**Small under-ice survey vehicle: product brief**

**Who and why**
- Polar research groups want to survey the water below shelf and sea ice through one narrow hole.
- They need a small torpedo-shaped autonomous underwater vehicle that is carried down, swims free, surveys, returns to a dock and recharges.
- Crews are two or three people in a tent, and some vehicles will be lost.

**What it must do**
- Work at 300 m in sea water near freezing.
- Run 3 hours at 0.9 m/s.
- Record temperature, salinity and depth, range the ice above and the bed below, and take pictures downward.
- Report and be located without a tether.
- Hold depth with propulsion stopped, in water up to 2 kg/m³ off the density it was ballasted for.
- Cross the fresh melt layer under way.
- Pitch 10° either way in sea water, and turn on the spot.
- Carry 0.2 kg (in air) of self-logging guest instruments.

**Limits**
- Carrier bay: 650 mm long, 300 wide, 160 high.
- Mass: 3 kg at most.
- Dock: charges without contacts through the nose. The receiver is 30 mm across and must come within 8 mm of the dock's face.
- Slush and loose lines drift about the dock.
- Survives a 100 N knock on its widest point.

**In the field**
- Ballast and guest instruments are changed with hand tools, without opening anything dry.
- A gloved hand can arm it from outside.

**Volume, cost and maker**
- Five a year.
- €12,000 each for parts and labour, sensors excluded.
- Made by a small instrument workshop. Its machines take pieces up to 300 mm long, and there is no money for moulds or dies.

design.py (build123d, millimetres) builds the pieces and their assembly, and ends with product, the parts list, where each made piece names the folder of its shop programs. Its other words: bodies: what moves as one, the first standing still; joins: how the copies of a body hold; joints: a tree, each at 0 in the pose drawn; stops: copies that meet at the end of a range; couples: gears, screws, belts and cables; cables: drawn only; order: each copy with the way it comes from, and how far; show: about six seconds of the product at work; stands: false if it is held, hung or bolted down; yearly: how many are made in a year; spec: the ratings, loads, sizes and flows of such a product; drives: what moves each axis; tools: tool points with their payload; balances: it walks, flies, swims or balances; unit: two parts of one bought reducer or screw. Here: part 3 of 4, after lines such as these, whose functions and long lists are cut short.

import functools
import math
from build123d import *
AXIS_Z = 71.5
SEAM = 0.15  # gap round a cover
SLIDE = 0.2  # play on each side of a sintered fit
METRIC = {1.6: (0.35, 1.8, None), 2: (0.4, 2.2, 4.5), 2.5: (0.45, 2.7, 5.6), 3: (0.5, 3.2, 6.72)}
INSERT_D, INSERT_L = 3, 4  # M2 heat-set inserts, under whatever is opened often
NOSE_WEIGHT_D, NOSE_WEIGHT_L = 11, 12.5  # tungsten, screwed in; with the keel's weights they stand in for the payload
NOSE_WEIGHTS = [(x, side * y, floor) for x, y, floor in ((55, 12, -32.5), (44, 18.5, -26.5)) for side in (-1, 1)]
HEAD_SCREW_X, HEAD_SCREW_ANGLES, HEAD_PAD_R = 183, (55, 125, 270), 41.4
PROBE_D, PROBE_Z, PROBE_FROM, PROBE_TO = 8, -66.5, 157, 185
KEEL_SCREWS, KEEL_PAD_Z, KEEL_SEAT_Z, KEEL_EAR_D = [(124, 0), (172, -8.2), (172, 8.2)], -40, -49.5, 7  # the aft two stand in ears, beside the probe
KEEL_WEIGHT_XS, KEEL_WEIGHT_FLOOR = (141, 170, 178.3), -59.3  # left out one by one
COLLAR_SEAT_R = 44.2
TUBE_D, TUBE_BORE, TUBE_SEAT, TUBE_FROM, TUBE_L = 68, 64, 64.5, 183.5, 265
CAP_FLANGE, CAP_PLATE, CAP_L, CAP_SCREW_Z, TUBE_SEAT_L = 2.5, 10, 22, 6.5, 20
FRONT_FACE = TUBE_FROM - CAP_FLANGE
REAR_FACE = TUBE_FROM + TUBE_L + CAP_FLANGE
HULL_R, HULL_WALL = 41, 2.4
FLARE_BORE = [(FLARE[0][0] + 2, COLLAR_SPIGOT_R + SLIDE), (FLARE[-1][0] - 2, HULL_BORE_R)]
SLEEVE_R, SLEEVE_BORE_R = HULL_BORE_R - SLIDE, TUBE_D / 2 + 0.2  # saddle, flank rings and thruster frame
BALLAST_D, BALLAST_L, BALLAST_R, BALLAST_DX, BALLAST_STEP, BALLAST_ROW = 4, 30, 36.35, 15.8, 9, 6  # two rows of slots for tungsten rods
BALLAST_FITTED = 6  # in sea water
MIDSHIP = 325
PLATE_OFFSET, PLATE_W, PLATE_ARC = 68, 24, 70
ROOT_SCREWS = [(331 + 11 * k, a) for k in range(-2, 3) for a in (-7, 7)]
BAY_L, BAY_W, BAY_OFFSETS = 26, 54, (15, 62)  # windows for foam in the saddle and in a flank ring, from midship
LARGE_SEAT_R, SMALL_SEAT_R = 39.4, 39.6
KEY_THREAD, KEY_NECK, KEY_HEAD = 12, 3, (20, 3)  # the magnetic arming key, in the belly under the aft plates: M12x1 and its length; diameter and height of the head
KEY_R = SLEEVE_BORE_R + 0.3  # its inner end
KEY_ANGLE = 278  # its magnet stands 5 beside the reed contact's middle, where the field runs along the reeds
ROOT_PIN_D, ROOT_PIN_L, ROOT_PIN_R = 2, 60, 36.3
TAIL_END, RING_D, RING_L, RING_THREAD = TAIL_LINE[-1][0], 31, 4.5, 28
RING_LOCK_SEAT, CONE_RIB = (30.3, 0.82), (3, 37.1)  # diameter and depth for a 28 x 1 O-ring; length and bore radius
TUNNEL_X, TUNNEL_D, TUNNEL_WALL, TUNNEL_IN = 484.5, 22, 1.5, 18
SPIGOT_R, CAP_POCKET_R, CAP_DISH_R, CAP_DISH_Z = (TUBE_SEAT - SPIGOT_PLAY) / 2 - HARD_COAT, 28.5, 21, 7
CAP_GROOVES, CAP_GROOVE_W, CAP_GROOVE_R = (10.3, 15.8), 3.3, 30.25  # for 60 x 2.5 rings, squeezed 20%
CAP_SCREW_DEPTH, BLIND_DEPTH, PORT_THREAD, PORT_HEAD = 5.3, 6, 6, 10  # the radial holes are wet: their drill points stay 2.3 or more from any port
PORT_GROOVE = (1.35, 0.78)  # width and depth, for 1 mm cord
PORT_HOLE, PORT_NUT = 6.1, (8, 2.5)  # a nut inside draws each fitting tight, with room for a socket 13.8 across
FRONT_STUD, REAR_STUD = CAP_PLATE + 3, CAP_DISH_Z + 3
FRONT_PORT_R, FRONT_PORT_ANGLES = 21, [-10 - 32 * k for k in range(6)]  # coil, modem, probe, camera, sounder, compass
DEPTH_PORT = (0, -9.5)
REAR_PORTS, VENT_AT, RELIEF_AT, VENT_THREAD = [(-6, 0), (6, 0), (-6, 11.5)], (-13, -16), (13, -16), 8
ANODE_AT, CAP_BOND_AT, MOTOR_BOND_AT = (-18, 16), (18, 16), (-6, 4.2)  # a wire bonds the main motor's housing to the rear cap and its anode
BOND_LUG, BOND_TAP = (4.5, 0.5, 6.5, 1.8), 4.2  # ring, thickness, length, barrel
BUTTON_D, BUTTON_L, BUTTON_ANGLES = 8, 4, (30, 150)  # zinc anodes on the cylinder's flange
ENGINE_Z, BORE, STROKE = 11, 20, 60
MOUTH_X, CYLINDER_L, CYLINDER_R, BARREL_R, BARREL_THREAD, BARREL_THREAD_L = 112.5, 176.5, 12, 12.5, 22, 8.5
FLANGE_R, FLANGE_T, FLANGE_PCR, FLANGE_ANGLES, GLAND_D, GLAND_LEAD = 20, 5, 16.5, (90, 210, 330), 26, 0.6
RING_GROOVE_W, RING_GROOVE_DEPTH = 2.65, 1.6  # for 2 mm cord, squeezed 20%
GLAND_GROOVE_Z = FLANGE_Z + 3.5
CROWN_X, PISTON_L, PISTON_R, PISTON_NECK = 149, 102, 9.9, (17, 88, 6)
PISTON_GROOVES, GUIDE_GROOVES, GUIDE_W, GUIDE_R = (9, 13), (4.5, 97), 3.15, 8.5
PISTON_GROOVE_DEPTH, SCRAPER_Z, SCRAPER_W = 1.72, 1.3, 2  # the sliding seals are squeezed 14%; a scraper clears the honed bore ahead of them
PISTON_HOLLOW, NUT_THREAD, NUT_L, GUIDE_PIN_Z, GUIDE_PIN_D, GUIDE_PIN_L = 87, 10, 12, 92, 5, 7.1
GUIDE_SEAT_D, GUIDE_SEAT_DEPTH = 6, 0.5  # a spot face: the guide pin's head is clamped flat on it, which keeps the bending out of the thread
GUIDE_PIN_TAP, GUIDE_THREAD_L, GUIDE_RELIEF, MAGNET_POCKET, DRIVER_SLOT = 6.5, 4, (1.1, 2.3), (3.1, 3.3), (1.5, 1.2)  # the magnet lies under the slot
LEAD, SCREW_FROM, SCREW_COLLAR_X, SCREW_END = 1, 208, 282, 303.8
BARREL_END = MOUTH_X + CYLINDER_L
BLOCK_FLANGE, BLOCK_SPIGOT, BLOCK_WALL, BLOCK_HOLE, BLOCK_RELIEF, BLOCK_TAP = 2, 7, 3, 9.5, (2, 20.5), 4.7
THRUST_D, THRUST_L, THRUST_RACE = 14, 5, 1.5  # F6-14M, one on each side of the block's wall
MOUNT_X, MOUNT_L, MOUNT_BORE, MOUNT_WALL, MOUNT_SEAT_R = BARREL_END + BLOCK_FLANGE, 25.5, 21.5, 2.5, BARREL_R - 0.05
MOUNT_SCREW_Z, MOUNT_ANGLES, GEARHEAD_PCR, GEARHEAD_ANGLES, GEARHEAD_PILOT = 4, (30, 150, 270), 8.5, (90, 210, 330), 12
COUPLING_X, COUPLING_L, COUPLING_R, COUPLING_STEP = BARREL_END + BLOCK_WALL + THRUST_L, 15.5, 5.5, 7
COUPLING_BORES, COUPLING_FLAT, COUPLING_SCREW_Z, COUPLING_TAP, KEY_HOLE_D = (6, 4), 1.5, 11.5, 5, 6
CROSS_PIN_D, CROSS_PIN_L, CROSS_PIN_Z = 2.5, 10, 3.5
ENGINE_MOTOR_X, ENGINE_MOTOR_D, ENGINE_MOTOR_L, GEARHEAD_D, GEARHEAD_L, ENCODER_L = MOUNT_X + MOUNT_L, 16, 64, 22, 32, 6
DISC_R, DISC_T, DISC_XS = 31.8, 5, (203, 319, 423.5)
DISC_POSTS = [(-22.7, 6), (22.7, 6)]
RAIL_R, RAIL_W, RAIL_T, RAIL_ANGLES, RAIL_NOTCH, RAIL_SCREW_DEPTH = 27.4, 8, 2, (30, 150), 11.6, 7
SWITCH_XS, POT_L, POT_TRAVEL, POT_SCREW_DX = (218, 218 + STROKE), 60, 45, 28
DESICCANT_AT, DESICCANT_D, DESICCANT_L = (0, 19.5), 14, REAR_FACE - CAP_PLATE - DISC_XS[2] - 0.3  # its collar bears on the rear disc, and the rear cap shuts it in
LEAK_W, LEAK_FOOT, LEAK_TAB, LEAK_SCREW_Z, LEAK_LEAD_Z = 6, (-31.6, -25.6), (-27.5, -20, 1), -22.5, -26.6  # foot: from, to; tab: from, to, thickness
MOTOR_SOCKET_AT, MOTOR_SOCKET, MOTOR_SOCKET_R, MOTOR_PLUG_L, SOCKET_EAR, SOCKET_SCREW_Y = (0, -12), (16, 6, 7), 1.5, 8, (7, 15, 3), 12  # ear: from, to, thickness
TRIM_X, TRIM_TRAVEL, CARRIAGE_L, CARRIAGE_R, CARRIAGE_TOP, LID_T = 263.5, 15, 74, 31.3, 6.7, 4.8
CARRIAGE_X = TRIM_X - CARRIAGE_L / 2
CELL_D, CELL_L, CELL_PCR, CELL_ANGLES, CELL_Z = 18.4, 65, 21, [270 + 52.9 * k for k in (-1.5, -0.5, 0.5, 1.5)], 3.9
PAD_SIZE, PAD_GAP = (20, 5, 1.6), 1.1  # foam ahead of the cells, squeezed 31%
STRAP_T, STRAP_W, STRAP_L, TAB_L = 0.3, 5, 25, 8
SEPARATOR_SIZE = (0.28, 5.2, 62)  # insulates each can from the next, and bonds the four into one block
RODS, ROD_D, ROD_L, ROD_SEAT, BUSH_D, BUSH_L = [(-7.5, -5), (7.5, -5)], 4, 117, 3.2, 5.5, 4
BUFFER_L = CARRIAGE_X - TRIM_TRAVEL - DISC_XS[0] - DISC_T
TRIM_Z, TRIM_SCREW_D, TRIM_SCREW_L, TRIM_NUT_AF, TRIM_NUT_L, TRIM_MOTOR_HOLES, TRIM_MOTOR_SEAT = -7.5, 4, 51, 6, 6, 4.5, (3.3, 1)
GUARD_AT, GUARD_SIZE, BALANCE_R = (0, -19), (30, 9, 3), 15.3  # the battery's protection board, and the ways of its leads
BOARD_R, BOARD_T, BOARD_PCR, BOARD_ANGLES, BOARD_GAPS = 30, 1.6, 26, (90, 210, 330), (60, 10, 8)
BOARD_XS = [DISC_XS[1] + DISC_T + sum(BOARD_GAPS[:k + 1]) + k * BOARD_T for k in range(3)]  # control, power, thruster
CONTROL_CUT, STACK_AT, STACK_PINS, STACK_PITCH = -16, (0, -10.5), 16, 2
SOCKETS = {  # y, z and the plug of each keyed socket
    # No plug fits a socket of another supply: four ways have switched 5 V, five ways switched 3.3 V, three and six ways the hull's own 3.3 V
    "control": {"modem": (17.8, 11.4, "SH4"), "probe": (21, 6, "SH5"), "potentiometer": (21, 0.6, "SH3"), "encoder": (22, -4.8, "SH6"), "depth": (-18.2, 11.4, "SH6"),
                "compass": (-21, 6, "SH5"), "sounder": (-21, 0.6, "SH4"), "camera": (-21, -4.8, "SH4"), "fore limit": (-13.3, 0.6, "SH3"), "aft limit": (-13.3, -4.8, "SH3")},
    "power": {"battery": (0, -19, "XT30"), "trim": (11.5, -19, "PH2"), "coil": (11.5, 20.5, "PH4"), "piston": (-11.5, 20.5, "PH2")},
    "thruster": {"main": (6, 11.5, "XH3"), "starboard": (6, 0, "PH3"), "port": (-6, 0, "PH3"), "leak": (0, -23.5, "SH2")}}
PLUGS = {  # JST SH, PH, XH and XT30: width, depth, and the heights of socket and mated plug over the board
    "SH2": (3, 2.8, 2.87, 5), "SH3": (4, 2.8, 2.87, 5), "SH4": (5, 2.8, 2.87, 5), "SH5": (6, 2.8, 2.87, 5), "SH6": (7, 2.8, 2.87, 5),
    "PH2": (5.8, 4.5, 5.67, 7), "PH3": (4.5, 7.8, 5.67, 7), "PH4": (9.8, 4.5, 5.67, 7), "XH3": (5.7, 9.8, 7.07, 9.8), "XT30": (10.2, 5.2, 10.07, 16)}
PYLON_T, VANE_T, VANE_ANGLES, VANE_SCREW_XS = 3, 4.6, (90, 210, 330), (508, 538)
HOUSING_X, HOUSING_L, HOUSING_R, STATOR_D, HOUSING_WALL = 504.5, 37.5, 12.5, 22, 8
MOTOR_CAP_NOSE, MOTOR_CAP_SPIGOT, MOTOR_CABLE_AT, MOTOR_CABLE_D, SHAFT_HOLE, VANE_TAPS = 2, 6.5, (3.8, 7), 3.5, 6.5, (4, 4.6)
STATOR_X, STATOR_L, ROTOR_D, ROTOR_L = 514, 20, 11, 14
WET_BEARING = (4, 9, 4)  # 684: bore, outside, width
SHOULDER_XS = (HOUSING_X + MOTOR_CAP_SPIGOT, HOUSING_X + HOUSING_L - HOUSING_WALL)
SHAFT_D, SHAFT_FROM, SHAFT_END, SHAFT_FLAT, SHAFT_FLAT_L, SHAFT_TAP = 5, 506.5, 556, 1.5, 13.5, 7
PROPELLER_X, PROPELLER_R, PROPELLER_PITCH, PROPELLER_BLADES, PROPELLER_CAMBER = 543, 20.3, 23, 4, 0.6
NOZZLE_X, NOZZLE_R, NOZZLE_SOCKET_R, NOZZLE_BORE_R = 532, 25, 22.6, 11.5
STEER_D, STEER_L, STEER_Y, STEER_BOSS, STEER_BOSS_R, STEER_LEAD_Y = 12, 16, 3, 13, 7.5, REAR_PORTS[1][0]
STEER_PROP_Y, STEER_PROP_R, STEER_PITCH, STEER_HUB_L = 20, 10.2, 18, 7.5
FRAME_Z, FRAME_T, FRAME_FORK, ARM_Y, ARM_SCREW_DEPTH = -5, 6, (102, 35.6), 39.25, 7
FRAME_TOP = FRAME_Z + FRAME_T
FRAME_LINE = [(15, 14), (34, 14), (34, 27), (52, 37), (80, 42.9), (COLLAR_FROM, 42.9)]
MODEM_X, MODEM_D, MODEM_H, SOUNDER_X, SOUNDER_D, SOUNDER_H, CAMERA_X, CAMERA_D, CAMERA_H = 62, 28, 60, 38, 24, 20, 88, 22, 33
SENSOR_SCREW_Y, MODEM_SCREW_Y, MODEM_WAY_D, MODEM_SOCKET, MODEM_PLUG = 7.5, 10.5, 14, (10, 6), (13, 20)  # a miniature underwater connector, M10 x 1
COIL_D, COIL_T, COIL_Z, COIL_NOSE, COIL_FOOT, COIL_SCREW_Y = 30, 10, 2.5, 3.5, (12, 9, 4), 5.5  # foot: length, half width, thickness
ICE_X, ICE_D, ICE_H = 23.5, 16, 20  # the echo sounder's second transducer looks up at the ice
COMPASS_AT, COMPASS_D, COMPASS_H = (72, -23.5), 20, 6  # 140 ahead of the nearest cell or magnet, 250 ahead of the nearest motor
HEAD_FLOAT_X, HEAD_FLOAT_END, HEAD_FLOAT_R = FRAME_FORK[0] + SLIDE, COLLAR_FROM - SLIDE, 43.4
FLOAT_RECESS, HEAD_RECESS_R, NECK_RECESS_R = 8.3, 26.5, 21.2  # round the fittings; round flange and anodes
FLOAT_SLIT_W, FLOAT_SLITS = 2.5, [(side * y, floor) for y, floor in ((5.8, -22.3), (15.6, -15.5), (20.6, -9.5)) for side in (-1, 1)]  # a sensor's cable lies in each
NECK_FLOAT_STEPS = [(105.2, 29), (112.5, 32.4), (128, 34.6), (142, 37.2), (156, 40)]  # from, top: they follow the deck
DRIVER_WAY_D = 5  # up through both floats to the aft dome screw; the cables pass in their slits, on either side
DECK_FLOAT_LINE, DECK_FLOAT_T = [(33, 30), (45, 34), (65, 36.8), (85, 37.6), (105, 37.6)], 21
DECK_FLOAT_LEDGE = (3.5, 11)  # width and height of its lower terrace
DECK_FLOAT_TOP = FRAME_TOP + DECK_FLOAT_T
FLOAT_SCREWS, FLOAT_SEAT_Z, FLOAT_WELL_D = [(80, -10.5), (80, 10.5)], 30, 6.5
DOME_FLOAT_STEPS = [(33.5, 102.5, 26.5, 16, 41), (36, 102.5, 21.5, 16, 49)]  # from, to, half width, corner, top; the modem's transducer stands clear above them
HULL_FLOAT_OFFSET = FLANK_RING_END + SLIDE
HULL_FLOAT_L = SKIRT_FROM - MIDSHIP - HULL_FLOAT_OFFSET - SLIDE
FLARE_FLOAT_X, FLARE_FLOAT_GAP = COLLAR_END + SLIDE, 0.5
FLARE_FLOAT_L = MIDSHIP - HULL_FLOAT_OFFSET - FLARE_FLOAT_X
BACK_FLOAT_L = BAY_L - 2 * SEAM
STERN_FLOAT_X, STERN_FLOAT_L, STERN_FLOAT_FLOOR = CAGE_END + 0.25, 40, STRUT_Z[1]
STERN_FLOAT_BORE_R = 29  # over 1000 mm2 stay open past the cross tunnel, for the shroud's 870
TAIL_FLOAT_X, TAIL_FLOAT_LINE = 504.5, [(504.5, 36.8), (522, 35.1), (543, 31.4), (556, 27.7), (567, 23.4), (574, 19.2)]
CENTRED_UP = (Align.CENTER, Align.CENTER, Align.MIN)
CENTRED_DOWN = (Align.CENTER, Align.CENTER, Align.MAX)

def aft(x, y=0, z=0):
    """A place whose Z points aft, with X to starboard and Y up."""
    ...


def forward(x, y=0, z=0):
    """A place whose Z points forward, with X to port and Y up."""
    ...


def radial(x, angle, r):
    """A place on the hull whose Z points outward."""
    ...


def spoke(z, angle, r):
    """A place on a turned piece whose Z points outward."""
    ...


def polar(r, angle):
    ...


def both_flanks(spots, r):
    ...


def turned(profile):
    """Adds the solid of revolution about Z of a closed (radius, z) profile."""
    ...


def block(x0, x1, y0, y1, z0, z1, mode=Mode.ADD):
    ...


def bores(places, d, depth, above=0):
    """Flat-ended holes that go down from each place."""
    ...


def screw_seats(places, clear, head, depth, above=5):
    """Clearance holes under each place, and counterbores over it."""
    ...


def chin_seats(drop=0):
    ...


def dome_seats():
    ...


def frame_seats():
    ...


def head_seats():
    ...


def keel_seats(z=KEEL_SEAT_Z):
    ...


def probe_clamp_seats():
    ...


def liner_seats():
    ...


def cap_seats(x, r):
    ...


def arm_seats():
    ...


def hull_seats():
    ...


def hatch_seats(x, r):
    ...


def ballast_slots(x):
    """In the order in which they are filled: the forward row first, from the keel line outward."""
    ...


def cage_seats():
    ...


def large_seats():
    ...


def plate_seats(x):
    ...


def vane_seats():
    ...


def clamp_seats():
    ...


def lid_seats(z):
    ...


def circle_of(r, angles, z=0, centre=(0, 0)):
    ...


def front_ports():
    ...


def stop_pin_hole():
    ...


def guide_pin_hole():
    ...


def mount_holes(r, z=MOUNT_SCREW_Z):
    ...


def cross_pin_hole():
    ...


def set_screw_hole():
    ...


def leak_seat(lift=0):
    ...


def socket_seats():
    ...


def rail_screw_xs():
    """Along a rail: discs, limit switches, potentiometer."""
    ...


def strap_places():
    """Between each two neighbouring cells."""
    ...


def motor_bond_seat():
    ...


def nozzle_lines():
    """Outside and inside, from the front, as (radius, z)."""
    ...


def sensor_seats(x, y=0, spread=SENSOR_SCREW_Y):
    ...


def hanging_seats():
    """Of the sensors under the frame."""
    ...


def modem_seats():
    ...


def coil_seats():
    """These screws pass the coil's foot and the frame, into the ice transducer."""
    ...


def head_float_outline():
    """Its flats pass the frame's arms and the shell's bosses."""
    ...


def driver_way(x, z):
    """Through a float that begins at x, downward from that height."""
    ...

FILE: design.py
def make_head_float():
    length = HEAD_FLOAT_END - HEAD_FLOAT_X
    with BuildPart() as foam:
        extrude(head_float_outline(), length)
        bores([Pos(0, 0, length)], 2 * HEAD_RECESS_R, FLOAT_RECESS)
        for y, floor in FLOAT_SLITS:
            block(y - FLOAT_SLIT_W / 2, y + FLOAT_SLIT_W / 2, floor, FRAME_TOP, 0, length, Mode.SUBTRACT)
        bores([driver_way(HEAD_FLOAT_X, FRAME_TOP)], DRIVER_WAY_D, HEAD_FLOAT_R)
    return foam.part


def neck_float_outline(top):
    """An arch over the cylinder; it stands on the frame's arms, and its flats pass the shell's pads."""
    with BuildSketch() as outline:
        Circle(HEAD_FLOAT_R)
        flats = [(90, top), (270, -FRAME_TOP), *[(a, HEAD_PAD_R - SLIDE) for a in HEAD_SCREW_ANGLES[:2]]]
        with Locations(*[Rot(Z=a) * Pos(r + 30, 0) for a, r in flats]):
            Rectangle(60, 90, mode=Mode.SUBTRACT)
        SlotCenterPoint((0, 0), (0, ENGINE_Z), 2 * (CYLINDER_R + 0.1), mode=Mode.SUBTRACT)
    return outline.sketch


def neck_recess():
    """Open below, so that the float lifts off the flange."""
    with BuildSketch() as recess:
        SlotCenterPoint((0, 0), (0, ENGINE_Z), 2 * NECK_RECESS_R)
    return recess.sketch


def make_neck_float():
    start = NECK_FLOAT_STEPS[0][0]
    with BuildPart() as foam:
        for x, top in NECK_FLOAT_STEPS:
            extrude(Pos(0, 0, x - start) * neck_float_outline(top), HEAD_FLOAT_END - x)
        extrude(Pos(0, 0, HEAD_FLOAT_END - start) * neck_recess(), -FLOAT_RECESS, mode=Mode.SUBTRACT)
        bores([driver_way(start, NECK_FLOAT_STEPS[0][1])], DRIVER_WAY_D, CYLINDER_R)
    return foam.part


def modem_well():
    return Pos(MODEM_X, 0) * Sketch([Face(Wire.make_circle(MODEM_D / 2 + 0.3))])


def deck_float_outline(ledge=0):
    line = [(x, y + ledge) for x, y in DECK_FLOAT_LINE]
    with BuildSketch() as outline:
        Polygon(*[(x, -y) for x, y in line], *line[::-1], align=None)
        add(modem_well(), mode=Mode.SUBTRACT)
    return outline.sketch


def make_deck_float():
    with BuildPart() as foam:
        extrude(deck_float_outline(), DECK_FLOAT_T)
        extrude(deck_float_outline(DECK_FLOAT_LEDGE[0]), DECK_FLOAT_LEDGE[1])
        bores([Pos(*at, DECK_FLOAT_T) for at in FLOAT_SCREWS], METRIC[3][1], DECK_FLOAT_T)
    return foam.part


def dome_float_steps():
    """Each terrace's outline and its height over the deck float."""
    steps = []
    for x0, x1, half, corner, top in DOME_FLOAT_STEPS:
        with BuildSketch() as outline:
            with Locations(((x0 + x1) / 2, 0)):
                RectangleRounded(x1 - x0, 2 * half, corner)
            add(modem_well(), mode=Mode.SUBTRACT)
        steps.append((outline.sketch, top - DECK_FLOAT_TOP))
    return steps


def make_dome_float():
    with BuildPart() as foam:
        for outline, height in dome_float_steps():
            extrude(outline, height)
        screw_seats([Pos(*at, FLOAT_SEAT_Z - DECK_FLOAT_TOP) for at in FLOAT_SCREWS], METRIC[3][1], FLOAT_WELL_D, 10, 30)
    return foam.part


def make_hull_float():
    with BuildPart() as foam:
        turned([(SLEEVE_BORE_R, 0), (SLEEVE_R, 0), (SLEEVE_R, HULL_FLOAT_L), (SLEEVE_BORE_R, HULL_FLOAT_L)])
    return foam.part


def flare_float_profile():
    """It fills the flare from the collar to the forward flank ring; air passes over its cone."""
    line = [(r - FLARE_FLOAT_GAP, x - FLARE_FLOAT_X) for x, r in FLARE_BORE]
    return [(SLEEVE_BORE_R, 0), (line[0][0], 0), *line, (line[1][0], FLARE_FLOAT_L), (SLEEVE_BORE_R, FLARE_FLOAT_L)]


def make_flare_float():
    with BuildPart() as foam:
        turned(flare_float_profile())
    return foam.part


def back_float_outline():
    with BuildSketch() as outline:
        Circle(SLEEVE_R)
        Circle(SLEEVE_BORE_R, mode=Mode.SUBTRACT)
        Rectangle(BAY_W - 2 * SEAM, HULL_R, align=(Align.CENTER, Align.MIN), mode=Mode.INTERSECT)
    return outline.sketch


def make_back_float():
    with BuildPart() as foam:
        extrude(back_float_outline(), BACK_FLOAT_L)
    return foam.part


def stern_float_outline():
    """Shut in by pylon, strut and tail cone; its hollow side leads the water past the cross tunnel to the shroud."""
    with BuildSketch() as outline:
        Circle(TAIL_FLOAT_LINE[0][1])
        Circle(STERN_FLOAT_BORE_R, mode=Mode.SUBTRACT)
        with Locations((PYLON_T / 2, STERN_FLOAT_FLOOR)):
            Rectangle(HULL_R, HULL_R, align=(Align.MIN, Align.MIN), mode=Mode.INTERSECT)
    return outline.sketch


def make_stern_float():
    with BuildPart() as foam:
        extrude(stern_float_outline(), STERN_FLOAT_L)
    return foam.part


def make_tail_float():
    """It seats on the nozzle's cone."""
    line = [(r, x - TAIL_FLOAT_X) for x, r in TAIL_FLOAT_LINE]
    (r0, z0), (r1, z1) = [(r + 0.1, z + NOZZLE_X - TAIL_FLOAT_X) for r, z in nozzle_lines()[0][1:3]]
    length = line[-1][1]
    with BuildPart() as foam:
        turned([(r0, 0), *line, (r0 + (r1 - r0) * (length - z0) / (z1 - z0), length), (r0, z0)])
    return foam.part


# ---- Bought parts ----

def hex_socket(af, top, depth):
    with BuildSketch(Plane.XY.offset(top)) as key:
        RegularPolygon(af / 2, 6, major_radius=False)
    extrude(key.sketch, -depth, mode=Mode.SUBTRACT)


def make_cap_screw(d, length):
    head, key = {1.6: (3, 1.5), 2: (3.8, 1.5), 2.5: (4.5, 2), 3: (5.5, 2.5)}[d]
    with BuildPart() as screw:
        turned([(0, -length), (0.38 * d, -length), (d / 2, 0.12 * d - length), (d / 2, 0), (head / 2, 0), (head / 2, 0.9 * d), (head / 2 - 0.08 * d, d), (0, d)])
        hex_socket(key, d, 0.55 * d)
    return screw.part


def make_sunk_screw(d, length):
    head = METRIC[d][2]
    with BuildPart() as screw:
        turned([(0, -length), (0.4 * d, -length), (d / 2, 0.1 * d - length), (d / 2, (d - head) / 2), (head / 2, 0), (0, 0)])
        hex_socket(0.66 * d, 0, 0.44 * d)
    return screw.part


def make_set_screw(d, length):
    with BuildPart() as screw:
        turned([(0, -length), (0.38 * d, -length), (d / 2, 0.12 * d - length), (d / 2, 0), (0, 0)])
        hex_socket(d / 2, 0, 0.47 * d)
    return screw.part


def make_forming_screw(d, length):
    with BuildPart() as screw:
        turned([(0, -length), (0.09 * d, -length), (d / 2, 0.8 * d - length), (d / 2, 0), (0.95 * d, 0), (0.95 * d, 0.48 * d), (0.62 * d, 0.83 * d), (0, 0.83 * d)])
        with Locations(*[Pos(0, 0, 0.83 * d) * Rot(Z=a) for a in (0, 90)]):
            Box(d, 0.24 * d, 0.44 * d, align=CENTRED_DOWN, mode=Mode.SUBTRACT)
    return screw.part


def make_ring(bore, outside, length):
    """Bushes, buffers and bearing rings."""
    with BuildPart() as ring:
        Cylinder(outside / 2, length, align=CENTRED_UP)
        bores([Pos(0, 0, length)], bore, length)
    return ring.part


def make_guide_ring():
    with BuildPart() as ring:
        add(make_ring(2 * GUIDE_R, BORE - 0.04, GUIDE_W - 0.1))
        block(-0.4, 0.4, 0, BORE, 0, GUIDE_W, Mode.SUBTRACT)
    return ring.part


def make_round(d, length, edge=0.2):
    """Pins, rods, magnets, weights and cans."""
    with BuildPart() as rod:
        Cylinder(d / 2, length, align=CENTRED_UP)
        chamfer(rod.edges().filter_by(GeomType.CIRCLE), edge)
    return rod.part


def make_o_ring(bore, cord):
    with BuildPart() as ring:
        Torus((bore + cord) / 2, cord / 2)
    return ring.part


def hexagon(af, length):
    with BuildSketch() as section:
        RegularPolygon(af / 2, 6, major_radius=False)
    extrude(section.sketch, length)


def make_nut(d, af, height):
    with BuildPart() as nut:
        hexagon(af, height)
        bores([Pos(0, 0, height)], d, height)
    return nut.part


def make_insert(d, length):
    with BuildPart() as insert:
        Cylinder((d + 1) / 2, length, align=CENTRED_DOWN)
        bores([Pos()], d, length)
    return insert.part

def make_collared(d, length, below):
    """A cartridge that stands in the rear disc, with a collar behind it."""
    with BuildPart() as cartridge:
        with Locations((0, 0, -below)):
            add(make_round(d, length + below, 0.5))
        with Locations((0, 0, DISC_T)):
            Cylinder(d / 2 + 0.8, 1.2, align=CENTRED_UP)
    return cartridge.part


def make_leak_probe():
    """Its electrodes are on the sole of its foot; its tab is screwed to the disc's aft face."""
    tab_from, tab_to, thickness = LEAK_TAB
    with BuildPart() as probe:
        block(-LEAK_W / 2, LEAK_W / 2, *LEAK_FOOT, SLIDE, DISC_T)
        block(-LEAK_W / 2, LEAK_W / 2, tab_from, tab_to, DISC_T, DISC_T + thickness)
        bores([leak_seat(thickness)], METRIC[2][1], thickness)
    return probe.part


def make_motor_plug(length=MOTOR_PLUG_L):
    with BuildPart() as housing:
        with BuildSketch():
            RectangleRounded(*MOTOR_SOCKET[:2], MOTOR_SOCKET_R)
        extrude(amount=length)
    return housing.part


def make_motor_socket():
    ear_from, ear_to, thickness = SOCKET_EAR
    with BuildPart() as socket:
        add(make_motor_plug(MOTOR_SOCKET[2]))
        for side in (-1, 1):
            block(side * ear_from, side * ear_to, -MOTOR_SOCKET[1] / 2, MOTOR_SOCKET[1] / 2, -thickness, 0)
        bores(circle_of(SOCKET_SCREW_Y, (0, 180)), 2, thickness)
    return socket.part


def make_bond_lug():
    ring, thickness, length, barrel = BOND_LUG
    with BuildPart() as lug:
        Cylinder(ring / 2, thickness, align=CENTRED_UP)
        block(-barrel / 2, barrel / 2, 0, length, 0, thickness)
        block(-barrel / 2, barrel / 2, length / 2, length, 0, barrel)
        bores([Pos(0, 0, thickness)], METRIC[2][1], thickness)
    return lug.part


def make_modem():
    with BuildPart() as modem:
        add(make_sensor(MODEM_D, MODEM_H, 10, MODEM_SCREW_Y))
        Cylinder(MODEM_SOCKET[0] / 2, MODEM_SOCKET[1], align=CENTRED_DOWN)
    return modem.part


def make_modem_plug():
    """Moulded on its cable, which leaves along its axis, so that it passes the frame's hole; its locking sleeve screws on the modem's socket."""
    d, length = MODEM_PLUG
    with BuildPart() as housing:
        turned([(0, 0), (d / 2, 0), (d / 2, -length / 2), (d / 2 - 1, -length / 2), (d / 2 - 1, 1 - length), (d / 2 - 2, -length), (0, -length)])
        bores([Pos()], MODEM_SOCKET[0], MODEM_SOCKET[1] + 0.5)
    return housing.part


def make_standoff(length, male=True):
    with BuildPart() as standoff:
        hexagon(5.5, length)
        if male:
            Cylinder(1.5, 5, align=CENTRED_DOWN)
        bores([Pos(0, 0, z) for z in ([length] if male else [length, 6.5])], 3, 6.5)
    return standoff.part


def make_port_fitting(thread, af, cup, stud, flats=None):
    """A penetrator (potted solid round its cable), sensor, valve or plug, with a groove for an O-ring in the face that bears on the cap."""
    width, depth = PORT_GROOVE
    with BuildPart() as fitting:
        hexagon(af, PORT_HEAD / 2)
        Cylinder(af / 2 - 0.5, PORT_HEAD / 2 + cup, align=CENTRED_UP)
        Cylinder(thread / 2 + 2, 1.5, align=CENTRED_UP)
        bores([Pos(0, 0, depth)], thread + 2 * width, depth)
        with Locations((0, 0, depth)):
            Cylinder(thread / 2, stud + depth, align=CENTRED_DOWN)
        for side in (-1, 1) if flats else ():
            block(side * flats / 2, side * thread / 2, -thread / 2, thread / 2, -stud, 0.1, Mode.SUBTRACT)
    return fitting.part


def make_cell():
    with BuildPart() as cell:
        add(make_round(CELL_D, CELL_L - 1.2, 0.45))
        Cylinder(3.3, CELL_L, align=CENTRED_UP)
    return cell.part


def make_slab(width, height, length):
    with BuildPart() as slab:
        Box(width, height, length, align=CENTRED_UP)
    return slab.part


def make_plug(kind):
    """The part of a plug that stands out of its socket; the cut corners are its key."""
    width, depth, socket, mated = PLUGS[kind]
    with BuildPart() as housing:
        Box(width, depth, mated - socket, align=CENTRED_UP)
        chamfer(housing.edges().filter_by(Axis.Z).group_by(Axis.X)[0], min(width, depth) / 4)
    return housing.part


def over_socket(board, name, height):
    """A place at that height over the board's component side, facing away from it."""
    y, z, _ = SOCKETS[board][name]
    return aft(BOARD_XS[2] + BOARD_T + height, y, z) if board == "thruster" else forward(BOARD_XS[board == "power"] - height, y, z)


def make_lead_screw():
    collar, length = SCREW_COLLAR_X - SCREW_FROM, SCREW_END - SCREW_FROM
    with BuildPart() as screw:
        turned([(0, 0), (2.5, 0), (3, 0.5), (3, collar), (6, collar), (6, collar + 2), (3, collar + 2), (3, length - 0.3), (2.7, length), (0, length)])
        bores([Pos(0, 0, COUPLING_X - SCREW_FROM) * cross_pin_hole()], CROSS_PIN_D, 2 * COUPLING_R)
    return screw.part


def make_engine_motor():
    can, can_end = ENGINE_MOTOR_D / 2, ENGINE_MOTOR_L - ENCODER_L
    with BuildPart() as motor:
        turned([(0, -1.5), (GEARHEAD_PILOT / 2, -1.5), (GEARHEAD_PILOT / 2, 0), (GEARHEAD_D / 2, 0), (GEARHEAD_D / 2, GEARHEAD_L - 0.5), (GEARHEAD_D / 2 - 0.5, GEARHEAD_L),
                (can, GEARHEAD_L), (can, can_end), (can - 0.5, can_end), (can - 0.5, ENGINE_MOTOR_L), (0, ENGINE_MOTOR_L)])
        with BuildSketch():
            with Locations(*circle_of(GEARHEAD_PCR, GEARHEAD_ANGLES)):
                Circle(1)
        extrude(amount=3.5, mode=Mode.SUBTRACT)
        bores([Pos(0, 0, 6)], COUPLING_BORES[1] + 0.02, 8)
    return motor.part


def make_engine_motor_shaft():
    r = COUPLING_BORES[1] / 2 - 0.01
    with BuildPart() as shaft:
        turned([(0, -12), (r - 0.4, -12), (r, -11.6), (r, 5.95), (0, 5.95)])
        block(-2, 2, COUPLING_FLAT, 3, -12, -3, Mode.SUBTRACT)
    return shaft.part


def make_trim_motor():
    with BuildPart() as motor:
        Cylinder(6, 24, align=CENTRED_UP)
        block(-5, 5, -7, 7, 0, 24, Mode.INTERSECT)
        block(-5, 5, -6, 6, 0, 9)
        bores([Pos(0, 0, 6)], TRIM_SCREW_D + 0.04, 6)
        bores(circle_of(TRIM_MOTOR_HOLES, (90, 270), 2.6), 1.6, 2.6)
    return motor.part


def make_trim_screw():
    with BuildPart() as screw:
        turned([(0, -TRIM_SCREW_L), (1.5, -TRIM_SCREW_L), (TRIM_SCREW_D / 2, 0.5 - TRIM_SCREW_L), (TRIM_SCREW_D / 2, 5.95), (0, 5.95)])
    return screw.part


def make_potentiometer():
    """Z = 0 is its back, on the rail."""
    with BuildPart() as pot:
        block(-POT_L / 2, POT_L / 2, -4, 4, -5, 0)
        block(-POT_TRAVEL / 2 - 2, POT_TRAVEL / 2 + 2, -0.65, 0.65, -5, -3, Mode.SUBTRACT)
        block(-POT_TRAVEL / 2 - 2, POT_TRAVEL / 2 + 2, -2.05, 2.05, -4, -2, Mode.SUBTRACT)
        bores([Pos(dx, 0, 0) for dx in (-POT_SCREW_DX, POT_SCREW_DX)], 2, 4)
    return pot.part


def make_wiper():
    with BuildPart() as wiper:
        block(-2, 2, -2, 2, -3.95, -2.05)
        block(-2, 2, -0.6, 0.6, -10, -3)
    return wiper.part


def make_limit_switch():
    with BuildPart() as switch:
        block(-9.5, 4, -3, 3, -4, 0)
        bores([Pos(0, 0, 0)], 2, 4)
    return switch.part


def make_steering_motor():
    with BuildPart() as motor:
        add(make_round(STEER_D, STEER_L, 0.4))
        bores([Pos(0, 0, STEER_L)], 2.04, 3)
        bores([Pos(0, 0, STEER_L - 2)], 6.4, STEER_L - 4)
    return motor.part


def make_steering_rotor():
    collar = STEER_PROP_Y - STEER_Y
    end = collar + STEER_HUB_L + 2.2
    with BuildPart() as rotor:
        turned([(0, 2.05), (3, 2.05), (3, STEER_L - 2.05), (1, STEER_L - 2.05), (1, collar - 0.7), (2.5, collar - 0.7), (2.5, collar), (1, collar), (1, end), (0, end)])
        block(-2, 2, 0.7, 2, collar, end, Mode.SUBTRACT)
    return rotor.part


def make_sensor(d, height, edge, spread=SENSOR_SCREW_Y, thread=3, depth=5.5):
    """A potted sensor that stands on Z = 0, with two tapped holes in its foot."""
    with BuildPart() as sensor:
        Cylinder(d / 2, height, align=CENTRED_UP)
        fillet(sensor.edges().sort_by(Axis.Z)[-1], edge)
        bores(sensor_seats(0, 0, spread), thread, 0, depth)
    return sensor.part


def make_docking_coil():
    """Its face lies close behind the nose's skin; the screws are in a foot behind its ferrite."""
    length, half, thickness = COIL_FOOT
    back = FRAME_LINE[0][0]
    with BuildPart() as coil:
        with Locations(forward(back, 0, COIL_Z)):
            Cylinder(COIL_D / 2, COIL_T, align=CENTRED_UP)
        chamfer(coil.edges().sort_by(Axis.X)[0], COIL_NOSE)
        block(back - 1, back + length, -half, half, FRAME_Z - thickness, FRAME_Z)
        bores([Pos(SOUNDER_X, 0, FRAME_Z)], SOUNDER_D + 2 * SLIDE, thickness)
        bores([Pos(0, 0, FRAME_Z) * p for p in coil_seats()], METRIC[2.5][1], thickness)
    return coil.part


# ---- Where each copy stands; the hull's axis is at z = 0 here ----

def on_engine(x):
    return aft(x, 0, ENGINE_Z)


def on_rail(k, x, r=RAIL_R + RAIL_T):
    return radial(x, RAIL_ANGLES[k], r)


def round_the_hull(*angles):
    return [Rot(X=a) for a in angles]


FRONT, REAR, PISTON, CARRIAGE = aft(FRONT_FACE), forward(REAR_FACE), on_engine(CROWN_X), aft(CARRIAGE_X)
LID = aft(CARRIAGE_X + CARRIAGE_L - LID_T)
FLIP = Rot(Y=180)
TRIM_MOTOR = aft(DISC_XS[1] + DISC_T, 0, TRIM_Z)
GUIDE_PIN = PISTON * guide_pin_hole() * Pos(0, 0, -GUIDE_SEAT_DEPTH)
STEERING = [Rot(X=side) * radial(TUNNEL_X, 0, STEER_Y) for side in (0, 180)]
DISC_SCREW_XS, _, POT_SCREW_XS = rail_screw_xs()
KEY_X = MIDSHIP + PLATE_OFFSET

AT = {
    # skin
    "Head shell": [Pos()], "Dome": [Pos()], "Chin cover": [Pos()], "Keel pod": [Pos()], "Collar": [Pos()], "Hull fairing": [Pos()], "Tail cone": [Pos()],
    "Wing": round_the_hull(0, 180), "Duct liner": round_the_hull(0, 180),
    "Flank plate": [side * Pos(MIDSHIP + dx, 0, 0) for dx in (-PLATE_OFFSET, PLATE_OFFSET) for side in round_the_hull(0, 180)],
    "Tail ring": [aft(TAIL_END)], "Wing saddle": [Pos(MIDSHIP, 0, 0)], "Flank ring": [Pos(MIDSHIP, 0, 0) * Rot(Z=a) for a in (180, 0)],
    "Root pin": [aft(MIDSHIP - ROOT_PIN_L / 2, side * ROOT_PIN_R) for side in (1, -1)],
    "Arming key": [radial(KEY_X, KEY_ANGLE, KEY_R)], "Key magnet": [radial(KEY_X, KEY_ANGLE, KEY_R + 0.3)],
    "Key lock": [radial(KEY_X, KEY_ANGLE, KEY_R + KEY_NECK + PORT_GROOVE[1] / 2)], "Probe clamp": [Pos()], "Ballast hatch": [Pos(MIDSHIP, 0, 0)],
    "Hatch insert": hatch_seats(MIDSHIP, SLEEVE_R - 0.05), "Keel insert": keel_seats(KEEL_PAD_Z - INSERT_L - 0.9), "Nose insert": [Pos(*at) for at in NOSE_WEIGHTS],
    "Ring lock": [aft(TAIL_END - RING_LOCK_SEAT[1] / 2)],
    # pressure hull
    "Pressure tube": [aft(TUBE_FROM)], "Front cap": [FRONT], "Rear cap": [REAR],
    "Hull seal": [cap * Pos(0, 0, z + CAP_GROOVE_W / 2) for cap in (FRONT, REAR) for z in CAP_GROOVES],
    "Penetrator": [FRONT * p * FLIP for p in circle_of(FRONT_PORT_R, FRONT_PORT_ANGLES)], "Motor penetrator": [REAR * Pos(*at) * FLIP for at in REAR_PORTS],
    "Port nut": [FRONT * Pos(*at, CAP_PLATE) for at in front_ports()] + [REAR * Pos(*at, CAP_DISH_Z) for at in REAR_PORTS],
    "Depth sensor": [FRONT * Pos(*DEPTH_PORT) * FLIP], "Vent plug": [REAR * Pos(*VENT_AT) * FLIP],
    "Relief valve": [REAR * Pos(*RELIEF_AT) * FLIP], "Anode": [REAR * Pos(*ANODE_AT) * FLIP],
    "Button anode": [on_engine(FRONT_FACE - FLANGE_T) * p * FLIP for p in circle_of(FLANGE_PCR, BUTTON_ANGLES)],
    "Bond lug": [aft(HOUSING_X) * motor_bond_seat(), REAR * Pos(*CAP_BOND_AT) * FLIP * Rot(Z=-90)],
    # buoyancy engine
    "Cylinder": [on_engine(MOUTH_X)], "Cylinder seal": [on_engine(MOUTH_X + GLAND_GROOVE_Z + RING_GROOVE_W / 2)], "Piston": [PISTON],
    "Piston seal": [PISTON * Pos(0, 0, z + RING_GROOVE_W / 2) for z in PISTON_GROOVES], "Guide ring": [PISTON * Pos(0, 0, z + 0.05) for z in GUIDE_GROOVES],
    "Lead nut": [PISTON * Pos(0, 0, PISTON_L - NUT_L)], "Lead screw": [on_engine(SCREW_FROM)], "Scraper": [PISTON * Pos(0, 0, SCRAPER_Z + 0.05)],
    "Stop pin": [on_engine(MOUTH_X) * stop_pin_hole() * FLIP], "Guide pin": [GUIDE_PIN], "Limit magnet": [GUIDE_PIN * Pos(0, 0, GUIDE_PIN_L - MAGNET_POCKET[1])],
    "Thrust bearing shaft ring": [on_engine(x) for x in (BARREL_END - THRUST_L, BARREL_END + BLOCK_WALL + THRUST_RACE)],
    "Thrust bearing housing ring": [on_engine(x) for x in (BARREL_END - THRUST_RACE, BARREL_END + BLOCK_WALL)], "Bearing block": [on_engine(BARREL_END)],
    "Coupling": [on_engine(COUPLING_X)], "Motor mount": [on_engine(MOUNT_X)], "Engine motor": [on_engine(ENGINE_MOTOR_X)], "Engine motor shaft": [on_engine(ENGINE_MOTOR_X)],
    "Cross pin": [on_engine(COUPLING_X) * spoke(CROSS_PIN_Z, 90, -CROSS_PIN_L / 2)], "Set screw M3x4": [on_engine(COUPLING_X) * set_screw_hole()],
    # chassis and boards
    "Front disc": [aft(DISC_XS[0])], "Middle disc": [aft(DISC_XS[1])], "Rear disc": [aft(DISC_XS[2])], "Rail": [on_rail(k, DISC_XS[0], RAIL_R) for k in (0, 1)],
    "Standoff 12": [aft(FRONT_FACE + CAP_PLATE, *at) for at in DISC_POSTS],
    **{f"Standoff {gap}": [aft(x - gap) * p for p in circle_of(BOARD_PCR, BOARD_ANGLES)] for x, gap in zip(BOARD_XS, BOARD_GAPS)},
    "Control board": [forward(BOARD_XS[0] + BOARD_T)], "Power board": [forward(BOARD_XS[1] + BOARD_T)], "Thruster board": [aft(BOARD_XS[2])],
    "Long stack connector": [aft(BOARD_XS[0] + BOARD_T, *STACK_AT)], "Short stack connector": [aft(BOARD_XS[1] + BOARD_T, *STACK_AT)],
    **{f"Plug {kind}": [over_socket(board, name, PLUGS[kind][2]) for board in SOCKETS for name, socket in SOCKETS[board].items() if socket[2] == kind] for kind in PLUGS},
    "Limit switch": [on_rail(1, x, RAIL_R) for x in SWITCH_XS], "Potentiometer": [on_rail(0, TRIM_X, RAIL_R)], "Wiper": [on_rail(0, TRIM_X, RAIL_R)],
    "Desiccant": [aft(DISC_XS[2], *DESICCANT_AT)], "Leak probe": [aft(x) for x in DISC_XS[::2]],
    "Motor socket": [aft(DISC_XS[2], *MOTOR_SOCKET_AT)], "Motor plug": [aft(DISC_XS[2] + MOTOR_SOCKET[2], *MOTOR_SOCKET_AT)],
    # trim mass
    "Guide rod": [aft(TRIM_X - ROD_L / 2, *at) for at in RODS],
    "Buffer": [aft(x, *at) for x in (DISC_XS[0] + DISC_T, DISC_XS[1] - BUFFER_L) for at in RODS],
    "Carriage": [CARRIAGE], "Carriage lid": [LID], "Bush": [CARRIAGE * Pos(*at, z) for z in (0, CARRIAGE_L - BUSH_L) for at in RODS],
    "Cell": [CARRIAGE * p * (Pos(0, 0, CELL_L) * FLIP if k % 2 else Pos()) for k, p in enumerate(circle_of(CELL_PCR, CELL_ANGLES, CELL_Z))],
    "Cell strap": [CARRIAGE * p * Pos(0, 0, CELL_Z + (CELL_L if k % 2 else -STRAP_T)) for k, p in enumerate(strap_places())],
    "Cell pad": [CARRIAGE * p * Pos(0, 0, CELL_Z - STRAP_T - PAD_GAP) for p in strap_places()[::2]],
    "Cell separator": [CARRIAGE * p * Pos(0, 0, CELL_Z + (CELL_L - SEPARATOR_SIZE[2]) / 2) for p in strap_places()],
    "Cell tab": [CARRIAGE * p for p in circle_of(CELL_PCR, CELL_ANGLES[::3], CELL_Z + CELL_L)],
    "Battery guard": [LID * Pos(*GUARD_AT, LID_T - GUARD_SIZE[2])], "Trim nut": [LID * Pos(0, TRIM_Z, -TRIM_NUT_L)],
    "Trim motor": [TRIM_MOTOR], "Trim screw": [TRIM_MOTOR],
    # thrusters
    "Thruster frame": [Pos()], "Motor housing": [aft(HOUSING_X)], "Motor cap": [aft(HOUSING_X)], "Main stator": [aft(STATOR_X)],
    "Lead sleeve": [aft(HOUSING_X - MOTOR_CAP_NOSE, *MOTOR_CABLE_AT)],
    "Main rotor": [aft(STATOR_X + (STATOR_L - ROTOR_L) / 2)], "Propeller shaft": [aft(SHAFT_FROM)], "Propeller": [aft(PROPELLER_X)], "Nozzle": [aft(NOZZLE_X)],
    **dict.fromkeys(("Wet bearing outer", "Wet bearing inner"), [aft(SHOULDER_XS[0] - WET_BEARING[2]), aft(SHOULDER_XS[1])]),
    "Steering motor": STEERING, "Steering rotor": STEERING, "Steering propeller": [p * Pos(0, 0, STEER_PROP_Y - STEER_Y) for p in STEERING],
    "Propeller nut": [p * Pos(0, 0, STEER_PROP_Y - STEER_Y + STEER_HUB_L) for p in STEERING],
    # sensors, floats and weights
    "Sensor frame": [Pos(0, 0, FRAME_Z)], "Modem": [Pos(MODEM_X, 0, FRAME_TOP)], "Echo sounder": [Pos(SOUNDER_X, 0, FRAME_Z) * FLIP],
    "Camera": [Pos(CAMERA_X, 0, FRAME_Z) * FLIP], "Docking coil": [Pos()], "CT probe": [aft(PROBE_FROM, 0, PROBE_Z)],
    "Compass": [Pos(*COMPASS_AT, FRAME_Z) * FLIP], "Ice transducer": [Pos(ICE_X, 0, FRAME_TOP)], "Modem plug": [Pos(MODEM_X, 0, FRAME_TOP)],
    "Head float": [aft(HEAD_FLOAT_X)], "Neck float": [aft(NECK_FLOAT_STEPS[0][0])], "Deck float": [Pos(0, 0, FRAME_TOP)],
    "Dome float": [Pos(0, 0, DECK_FLOAT_TOP)],
    "Flare float": [aft(FLARE_FLOAT_X)], "Hull float": [aft(MIDSHIP + HULL_FLOAT_OFFSET)], "Tail float": [aft(TAIL_FLOAT_X)],
    "Back float": [aft(MIDSHIP + way * dx - BACK_FLOAT_L / 2) for dx in BAY_OFFSETS for way in (-1, 1)],
    "Stern float": [half * p for half in round_the_hull(0, 180) for p in (aft(STERN_FLOAT_X), forward(STERN_FLOAT_X + STERN_FLOAT_L))],
    "Trim weight": [Pos(x, 0, KEEL_WEIGHT_FLOOR) for x in KEEL_WEIGHT_XS],
    "Ballast rod": [p * aft(-BALLAST_L / 2) for p in ballast_slots(MIDSHIP)[:BALLAST_FITTED]],
    "Nose weight": [Pos(*at) for at in NOSE_WEIGHTS],
}

# Screws, by the joint that they make: standard, diameter, length, places
SCREWS = {
    "Flange screw": ("ISO4762", 3, 10, [on_engine(FRONT_FACE - FLANGE_T) * p * FLIP for p in circle_of(FLANGE_PCR, FLANGE_ANGLES)]),
    "Post screw": ("ISO4762", 3, 10, [aft(DISC_XS[0] + DISC_T, *at) for at in DISC_POSTS]),
    "Anode screw": ("ISO4762", 3, 10, [AT["Anode"][0] * Pos(0, 0, 5)]),
    "Button screw": ("ISO4762", 3, 8, [p * Pos(0, 0, BUTTON_L) for p in AT["Button anode"]]),
    "Cage screw": ("ISO4762", 3, 8, cage_seats()),
    "Modem screw": ("ISO4762", 3, 10, [Pos(0, 0, FRAME_Z) * p * FLIP for p in modem_seats()]),
    "Float screw": ("ISO4762", 3, 35, [Pos(*at, FLOAT_SEAT_Z) for at in FLOAT_SCREWS]),
    "Board screw": ("ISO4762", 3, 6, [aft(BOARD_XS[2] + BOARD_T) * p for p in circle_of(BOARD_PCR, BOARD_ANGLES)]),
    "Arm screw": ("ISO4762", 2.5, 16, arm_seats()),
    "Coil screw": ("ISO4762", 2.5, 16, [Pos(0, 0, FRAME_Z - COIL_FOOT[2]) * p * FLIP for p in coil_seats()]),
    "Weight screw": ("ISO4762", 2, 16, [p * Pos(0, 0, NOSE_WEIGHT_L) for p in AT["Nose weight"]]),
    "Leak screw": ("ISO4762", 2, 5, [p * leak_seat(LEAK_TAB[2]) for p in AT["Leak probe"]]),
    "Bond screw": ("ISO4762", 2, 4, [p * Pos(0, 0, BOND_LUG[1]) for p in AT["Bond lug"]]),
    "Keel screw": ("ISO4762", 2, 8, keel_seats()),
    "Gearhead screw": ("ISO4762", 2, 5, [on_engine(ENGINE_MOTOR_X - MOUNT_WALL) * p * FLIP for p in circle_of(GEARHEAD_PCR, GEARHEAD_ANGLES)]),
    "Frame screw": ("ISO4762", 2, 8, frame_seats()),
    "Propeller screw": ("ISO4762", 2, 8, [aft(SHAFT_END + 2)]),
    "Trim motor screw": ("ISO4762", 1.6, 6, [TRIM_MOTOR * p * FLIP for p in circle_of(TRIM_MOTOR_HOLES, (90, 270), TRIM_MOTOR_SEAT[1] - DISC_T)]),
    "Collar screw": ("ISO10642", 3, 16, cap_seats(FRONT_FACE + CAP_SCREW_Z, COLLAR_SEAT_R)),
    "Skirt screw": ("ISO10642", 3, 10, cap_seats(REAR_FACE - CAP_SCREW_Z, SLEEVE_R - 0.2)),
    "Sensor screw": ("ISO10642", 3, 10, [Pos(0, 0, FRAME_TOP) * p for p in hanging_seats()]),
    "Pillar screw": ("ISO10642", 3, 10, [aft(DISC_XS[1]) * p * FLIP for p in circle_of(BOARD_PCR, BOARD_ANGLES)]),
    "Hatch screw": ("ISO10642", 2, 6, hatch_seats(MIDSHIP, HULL_R - 0.1)),
    "Mount screw": ("ISO10642", 2, 5, [on_engine(MOUNT_X) * p for p in mount_holes(MOUNT_SEAT_R)]),
    "Vane screw": ("ISO10642", 2, 16, vane_seats()),
    "Rail screw": ("ISO10642", 2, 8, [on_rail(k, x) for k in (0, 1) for x in DISC_SCREW_XS]),
    "Socket screw": ("ISO10642", 2, 8, [aft(DISC_XS[2]) * p for p in socket_seats()]),
    "Sender screw": ("ISO10642", 2, 5, [on_rail(k, x) for k, xs in enumerate((POT_SCREW_XS, SWITCH_XS)) for x in xs]),
    "Saddle screw": ("TAPPING", 2.2, 5, large_seats()),
    "Head screw": ("TAPPING", 2.2, 6.5, head_seats()),
    "Chin screw": ("TAPPING", 2.2, 6.5, chin_seats()),
    "Dome screw": ("TAPPING", 2.2, 9.5, dome_seats()),
    "Probe screw": ("TAPPING", 2.2, 6.5, probe_clamp_seats()),
    "Lid screw": ("TAPPING", 2.2, 9.5, [LID * p for p in lid_seats(LID_T - 2)]),
    "Clamp screw": ("TAPPING", 2.2, 13, clamp_seats()),
    "Root screw": ("TAPPING", 1.7, 5, both_flanks(ROOT_SCREWS, SMALL_SEAT_R)),
    "Plate screw": ("TAPPING", 1.7, 5, plate_seats(MIDSHIP - PLATE_OFFSET) + plate_seats(MIDSHIP + PLATE_OFFSET)),
    "Belly screw": ("TAPPING", 1.7, 5, hull_seats()),
    "Liner screw": ("TAPPING", 1.7, 8, [side * p for side in round_the_hull(0, 180) for p in liner_seats()]),
}
AT["Port seal"] = [p * Pos(0, 0, PORT_GROOVE[1] / 2) for p in AT["Penetrator"] + AT["Depth sensor"] + AT["Motor penetrator"]]
AT["Vent seal"] = [p * Pos(0, 0, PORT_GROOVE[1] / 2) for p in AT["Vent plug"] + AT["Relief valve"]]
AT.update({name: places for name, (*_, places) in SCREWS.items()})


def copies(name, piece):
    return [Pos(0, 0, AXIS_Z) * place * piece for place in AT[name]]


def screws(name):
    standard, d, length, _ = SCREWS[name]
    return copies(name, {"ISO4762": make_cap_screw, "ISO10642": make_sunk_screw, "TAPPING": make_forming_screw}[standard](d, length))


# ---- Materials, cables and order of assembly ----

YELLOW, BLACK, FOAM = "#e2e414 paint", "#1d1f21 plastic", "#d9cfb4 plastic"
ALUMINIUM, ACETAL, STAINLESS = "aluminium 6061-T6", "acetal (POM)", "stainless steel 316"


def made(material, finish, *names, **more):
    return {name: {"folder": name.lower().replace(" ", "_"), "material": material, "finish": finish, **more} for name in names}


def bought(name, material, finish, grams, *threads, **more):
    return {"bought": name, "material": material, "finish": finish, "grams": grams, **({"threads": list(threads)} if threads else {}), **more}


def thread(male, d, z0, z1, at=(0, 0), pitch=None):
    return {"male": male, "d": d, "pitch": pitch or {6: 1, 8: 1.25}.get(d) or METRIC[d][0], "from": [*at, z0], "to": [*at, z1]}


def standoff(length):
    return bought(f"hex standoff M3 x {length}, male-female", ALUMINIUM, "aluminium", round(0.06 * length, 1), thread(True, 3, 0, -5), thread(False, 3, length, length - 6.5))


def sensor(name, finish, grams, spread=SENSOR_SCREW_Y, d=3, depth=5.5):
    return bought(name, "polyurethane", finish, grams, *[thread(False, d, 0, depth, (0, side * spread)) for side in (-1, 1)])


ENGINE_MOTOR = "16 mm DC gear motor 12 V 6 W with encoder, on a 22 mm planetary gearhead 231:1, 1.2 N m continuous"
TRIM_GEAR_MOTOR = "10 mm DC gear motor 12 V 1 W, 50:1, with Tr4x1 lead screw shaft"
MAIN_MOTOR = "22 mm frameless brushless motor 14.4 V 30 W, potted stator"
STEERING_MOTOR = "12 mm flooded brushless motor 14.4 V 6 W"
LEAD_SCREW, THRUST_BEARING = "lead screw Tr6x1 with collar and machined end, and bronze nut", "thrust ball bearing F6-14M"
SLIDE_POT = "linear slide potentiometer 10k, 45 mm travel"

PIECES = {
    **made("PA12", YELLOW, "Head shell", "Hull fairing", "Tail cone", "Arming key", "Ballast hatch"),
    **made("PA12", BLACK, "Dome", "Chin cover", "Collar", "Flank plate", "Duct liner", "Thruster frame", "Propeller", "Steering propeller", "Nozzle"),
    **made("PA12", "#33383c plastic", "Keel pod", "Probe clamp", "Wing saddle", "Flank ring"),
    **made("PA12", "white plastic", "Carriage", "Carriage lid"),
    **made(ALUMINIUM, "aluminium", "Pressure tube", "Front cap", "Rear cap", "Cylinder", "Piston", "Bearing block", "Motor mount", "Rail"),
    **made(ALUMINIUM, "black anodised", "Wing", "Motor housing", "Motor cap"),
    **made(ACETAL, BLACK, "Tail ring"),
    **made(ACETAL, "white plastic", "Front disc", "Middle disc", "Rear disc", "Sensor frame"),

    **made("brass C360", "brass", "Guide pin"),
    **made(STAINLESS, "stainless steel", "Propeller shaft", "Coupling"),
    **made("nickel alloy 200", "nickel", "Cell strap", "Cell tab"),
    **made("FR4", "green plastic", "Control board", "Power board", "Thruster board"),
    **made("foam", FOAM, "Head float", "Neck float", "Deck float", "Dome float", "Flare float", "Hull float", "Back float", "Stern float", "Tail float"),  # rigid closed-cell PVC foam for 300 m, 0.25 g/cm3
    **{name: {"bought": f"{standard} {'' if standard == 'TAPPING' else 'M'}{d}x{length}", "material": STAINLESS,
              "finish": "blackened steel" if name in ("Collar screw", "Chin screw", "Liner screw", "Probe screw") else "stainless steel"}
       for name, (standard, d, length, _) in SCREWS.items()},
    "Cross pin": {"bought": "ISO2338 2.5x10"},
    "Set screw M3x4": {"bought": "ISO4026 M3x4"},
    "Propeller nut": {"bought": "ISO4032 M2", "material": STAINLESS, "finish": "blackened steel"},
    **{name: {"bought": "INSERT M2x4"} for name in ("Hatch insert", "Keel insert", "Nose insert")},
    "Key lock": {"bought": "ORING 12x1", "material": "rubber NBR"},
    "Stop pin": {"bought": "ISO2338 4x24", "material": STAINLESS},
    "Root pin": {"bought": "ISO2338 2x60", "material": STAINLESS},
    "Key magnet": {"bought": "MAGNET 6x3"},
    "Limit magnet": {"bought": "MAGNET 3x2"},
    "Hull seal": {"bought": "ORING 60x2.5", "material": "rubber NBR"},
    "Port seal": {"bought": "ORING 6x1", "material": "rubber NBR"},
    "Vent seal": {"bought": "ORING 8x1", "material": "rubber NBR"},
    "Ring lock": {"bought": "ORING 28x1", "material": "rubber NBR"},
    "Scraper": bought("polyurethane piston scraper ring 20 x 17 x 1.9", "TPU", "blue plastic", 0.2),
    "Lead sleeve": bought("rubber cable grommet sleeve 2.5 x 3.5", "rubber CR", "black rubber", 0.05),
    "Cylinder seal": {"bought": "ORING 22.5x2", "material": "rubber NBR"},
    "Piston seal": {"bought": "ORING 16.5x2", "material": "rubber NBR"},
    "Cell": bought("lithium-ion cell 18650, 3.6 V 3.5 Ah, nickel-plated steel can in a shrink sleeve", "steel DC01", "nickel", 47),
    "Cell separator": bought("fish paper insulating strip 62 x 5.2 x 0.28, adhesive on both sides", "card", "#5f7f6e plastic", 0.1),
    "Cell pad": bought("self-adhesive foam pad 20 x 5 x 1.6", "foam", "black rubber", 0.05),
    "Wet bearing outer": {"bought": "BEARING 684", "material": "ceramic", "finish": "white plastic", "grams": 0.6},
    "Wet bearing inner": {"bought": "BEARING 684", "material": "ceramic", "finish": "white plastic", "grams": 0.3},
    "Thrust bearing shaft ring": bought(THRUST_BEARING, "bearing steel 100Cr6", "steel", 2.2),
    "Thrust bearing housing ring": bought(THRUST_BEARING, "bearing steel 100Cr6", "steel", 1.3),
    "Guide ring": bought("split PTFE guide ring 20 x 17 x 3", "PTFE", "brown plastic", 0.6, flexible=True),
    "Lead screw": bought(LEAD_SCREW, "stainless steel 303", "stainless steel", 20.7),
    "Lead nut": bought(LEAD_SCREW, "phosphor bronze", "bronze", 5.3, thread(True, NUT_THREAD, 0, NUT_L, pitch=1)),
    "Engine motor": bought(ENGINE_MOTOR, "steel", "steel", 95, *[thread(False, 2, 0, 3.5, polar(GEARHEAD_PCR, a)) for a in GEARHEAD_ANGLES]),
    "Engine motor shaft": bought(ENGINE_MOTOR, "steel", "steel", 1.7),
    "Trim motor": bought(TRIM_GEAR_MOTOR, "steel", "steel", 9.5, *[thread(False, 1.6, 0, 2.6, (0, side * TRIM_MOTOR_HOLES)) for side in (-1, 1)]),
    "Trim screw": bought(TRIM_GEAR_MOTOR, "stainless steel 303", "stainless steel", 4.5, thread(True, TRIM_SCREW_D, -1, -TRIM_SCREW_L, pitch=LEAD)),
    "Trim nut": bought("polymer hex nut Tr4x1", ACETAL, "#e8dfa0 plastic", 0.2, thread(False, TRIM_SCREW_D, 0, TRIM_NUT_L, pitch=LEAD)),
    "Guide rod": bought("ground shaft 4 h6 x 117", "stainless steel 420", "stainless steel", 11.4),
    "Bush": bought("sintered bronze bush 4 x 5.5 x 4", "sintered bronze", "bronze", 0.3),
    "Buffer": bought("rubber buffer ring 3.6 x 7 x 3.5", "rubber NBR", "black rubber", 0.1),
    "Potentiometer": bought(SLIDE_POT, "PBT-GF30", BLACK, 4.2, *[thread(False, 2, 0, -4, (dx, 0)) for dx in (-POT_SCREW_DX, POT_SCREW_DX)]),
    "Wiper": bought(SLIDE_POT, "PBT-GF30", "white plastic", 0.2),
    "Limit switch": bought("Hall limit sensor 3.3 V", "PBT-GF30", BLACK, 0.6, thread(False, 2, 0, -4)),  # never touched: the guide pin's magnet passes 4.3 away
    "Battery guard": bought("4S lithium protection board (BMS) 14.4 V 10 A with balancer and NTC thermistor, bars charging below 0 C", "FR4", "blue plastic", 2.5),
    "Long stack connector": bought("board stacking connector 2 x 16, 2 mm pitch, 10 high", "PBT-GF30", BLACK, 1.9),
    "Short stack connector": bought("board stacking connector 2 x 16, 2 mm pitch, 8 high", "PBT-GF30", BLACK, 1.6),
    **{f"Standoff {length}": standoff(length) for length in (12, *BOARD_GAPS[1:])},
    "Standoff 60": bought("hex standoff M3 x 60, female-female", ALUMINIUM, "aluminium", 3.6, thread(False, 3, 0, 6.5), thread(False, 3, BOARD_GAPS[0], BOARD_GAPS[0] - 6.5)),
    **{f"Plug {kind}": bought(f"keyed plug JST {kind[:2]}, {kind[2]} ways", "PA66", "white plastic", 0.1) for kind in PLUGS if kind != "XT30"},
    "Plug XT30": bought("keyed battery plug XT30U-F, 15 A", "PA66", "yellow plastic", 1),
    "Desiccant": bought("silica gel canister 14 x 20, with collar", "HDPE", "orange plastic", 2),
    "Leak probe": bought("leak sensor probe 3.3 V with a screw tab, one of two in parallel on one lead", "PBT-GF30", "red plastic", 0.3),
    "Motor socket": bought("keyed panel socket, 10 crimp contacts of 3 A, with threaded ears", "PBT-GF30", BLACK, 1.5,
                           *[thread(False, 2, 0, -SOCKET_EAR[2], (side * SOCKET_SCREW_Y, 0)) for side in (-1, 1)]),
    "Motor plug": bought("keyed plug with a squeeze latch, 10 crimp contacts of 3 A", "PA66", "white plastic", 1),
    "Bond lug": bought("sealed ring terminal M2", STAINLESS, "stainless steel", 0.1),
    **{name: bought(f"potted cable penetrator M6 x {stud}, double-D stud, 100 bar", ALUMINIUM, "red anodised aluminium", grams, thread(True, PORT_THREAD, 0, -stud))
       for name, stud, grams in (("Penetrator", FRONT_STUD, 2), ("Motor penetrator", REAR_STUD, 1.8))},
    "Port nut": bought("bulkhead nut M6, 8 across flats", ALUMINIUM, "red anodised aluminium", 0.2, thread(False, PORT_THREAD, 0, PORT_NUT[1])),
    "Depth sensor": bought("pressure sensor 0-50 bar 3.3 V, M6 double-D stud", STAINLESS, "stainless steel", 5.5, thread(True, PORT_THREAD, 0, -FRONT_STUD)),
    "Vent plug": bought("vacuum test plug M8", ALUMINIUM, "blue anodised aluminium", 2.6, thread(True, VENT_THREAD, 0, -REAR_STUD)),
    "Relief valve": bought("subsea pressure relief valve M8, opens outward at 0.3 bar", ALUMINIUM, "black anodised aluminium", 3.4, thread(True, VENT_THREAD, 0, -REAR_STUD)),
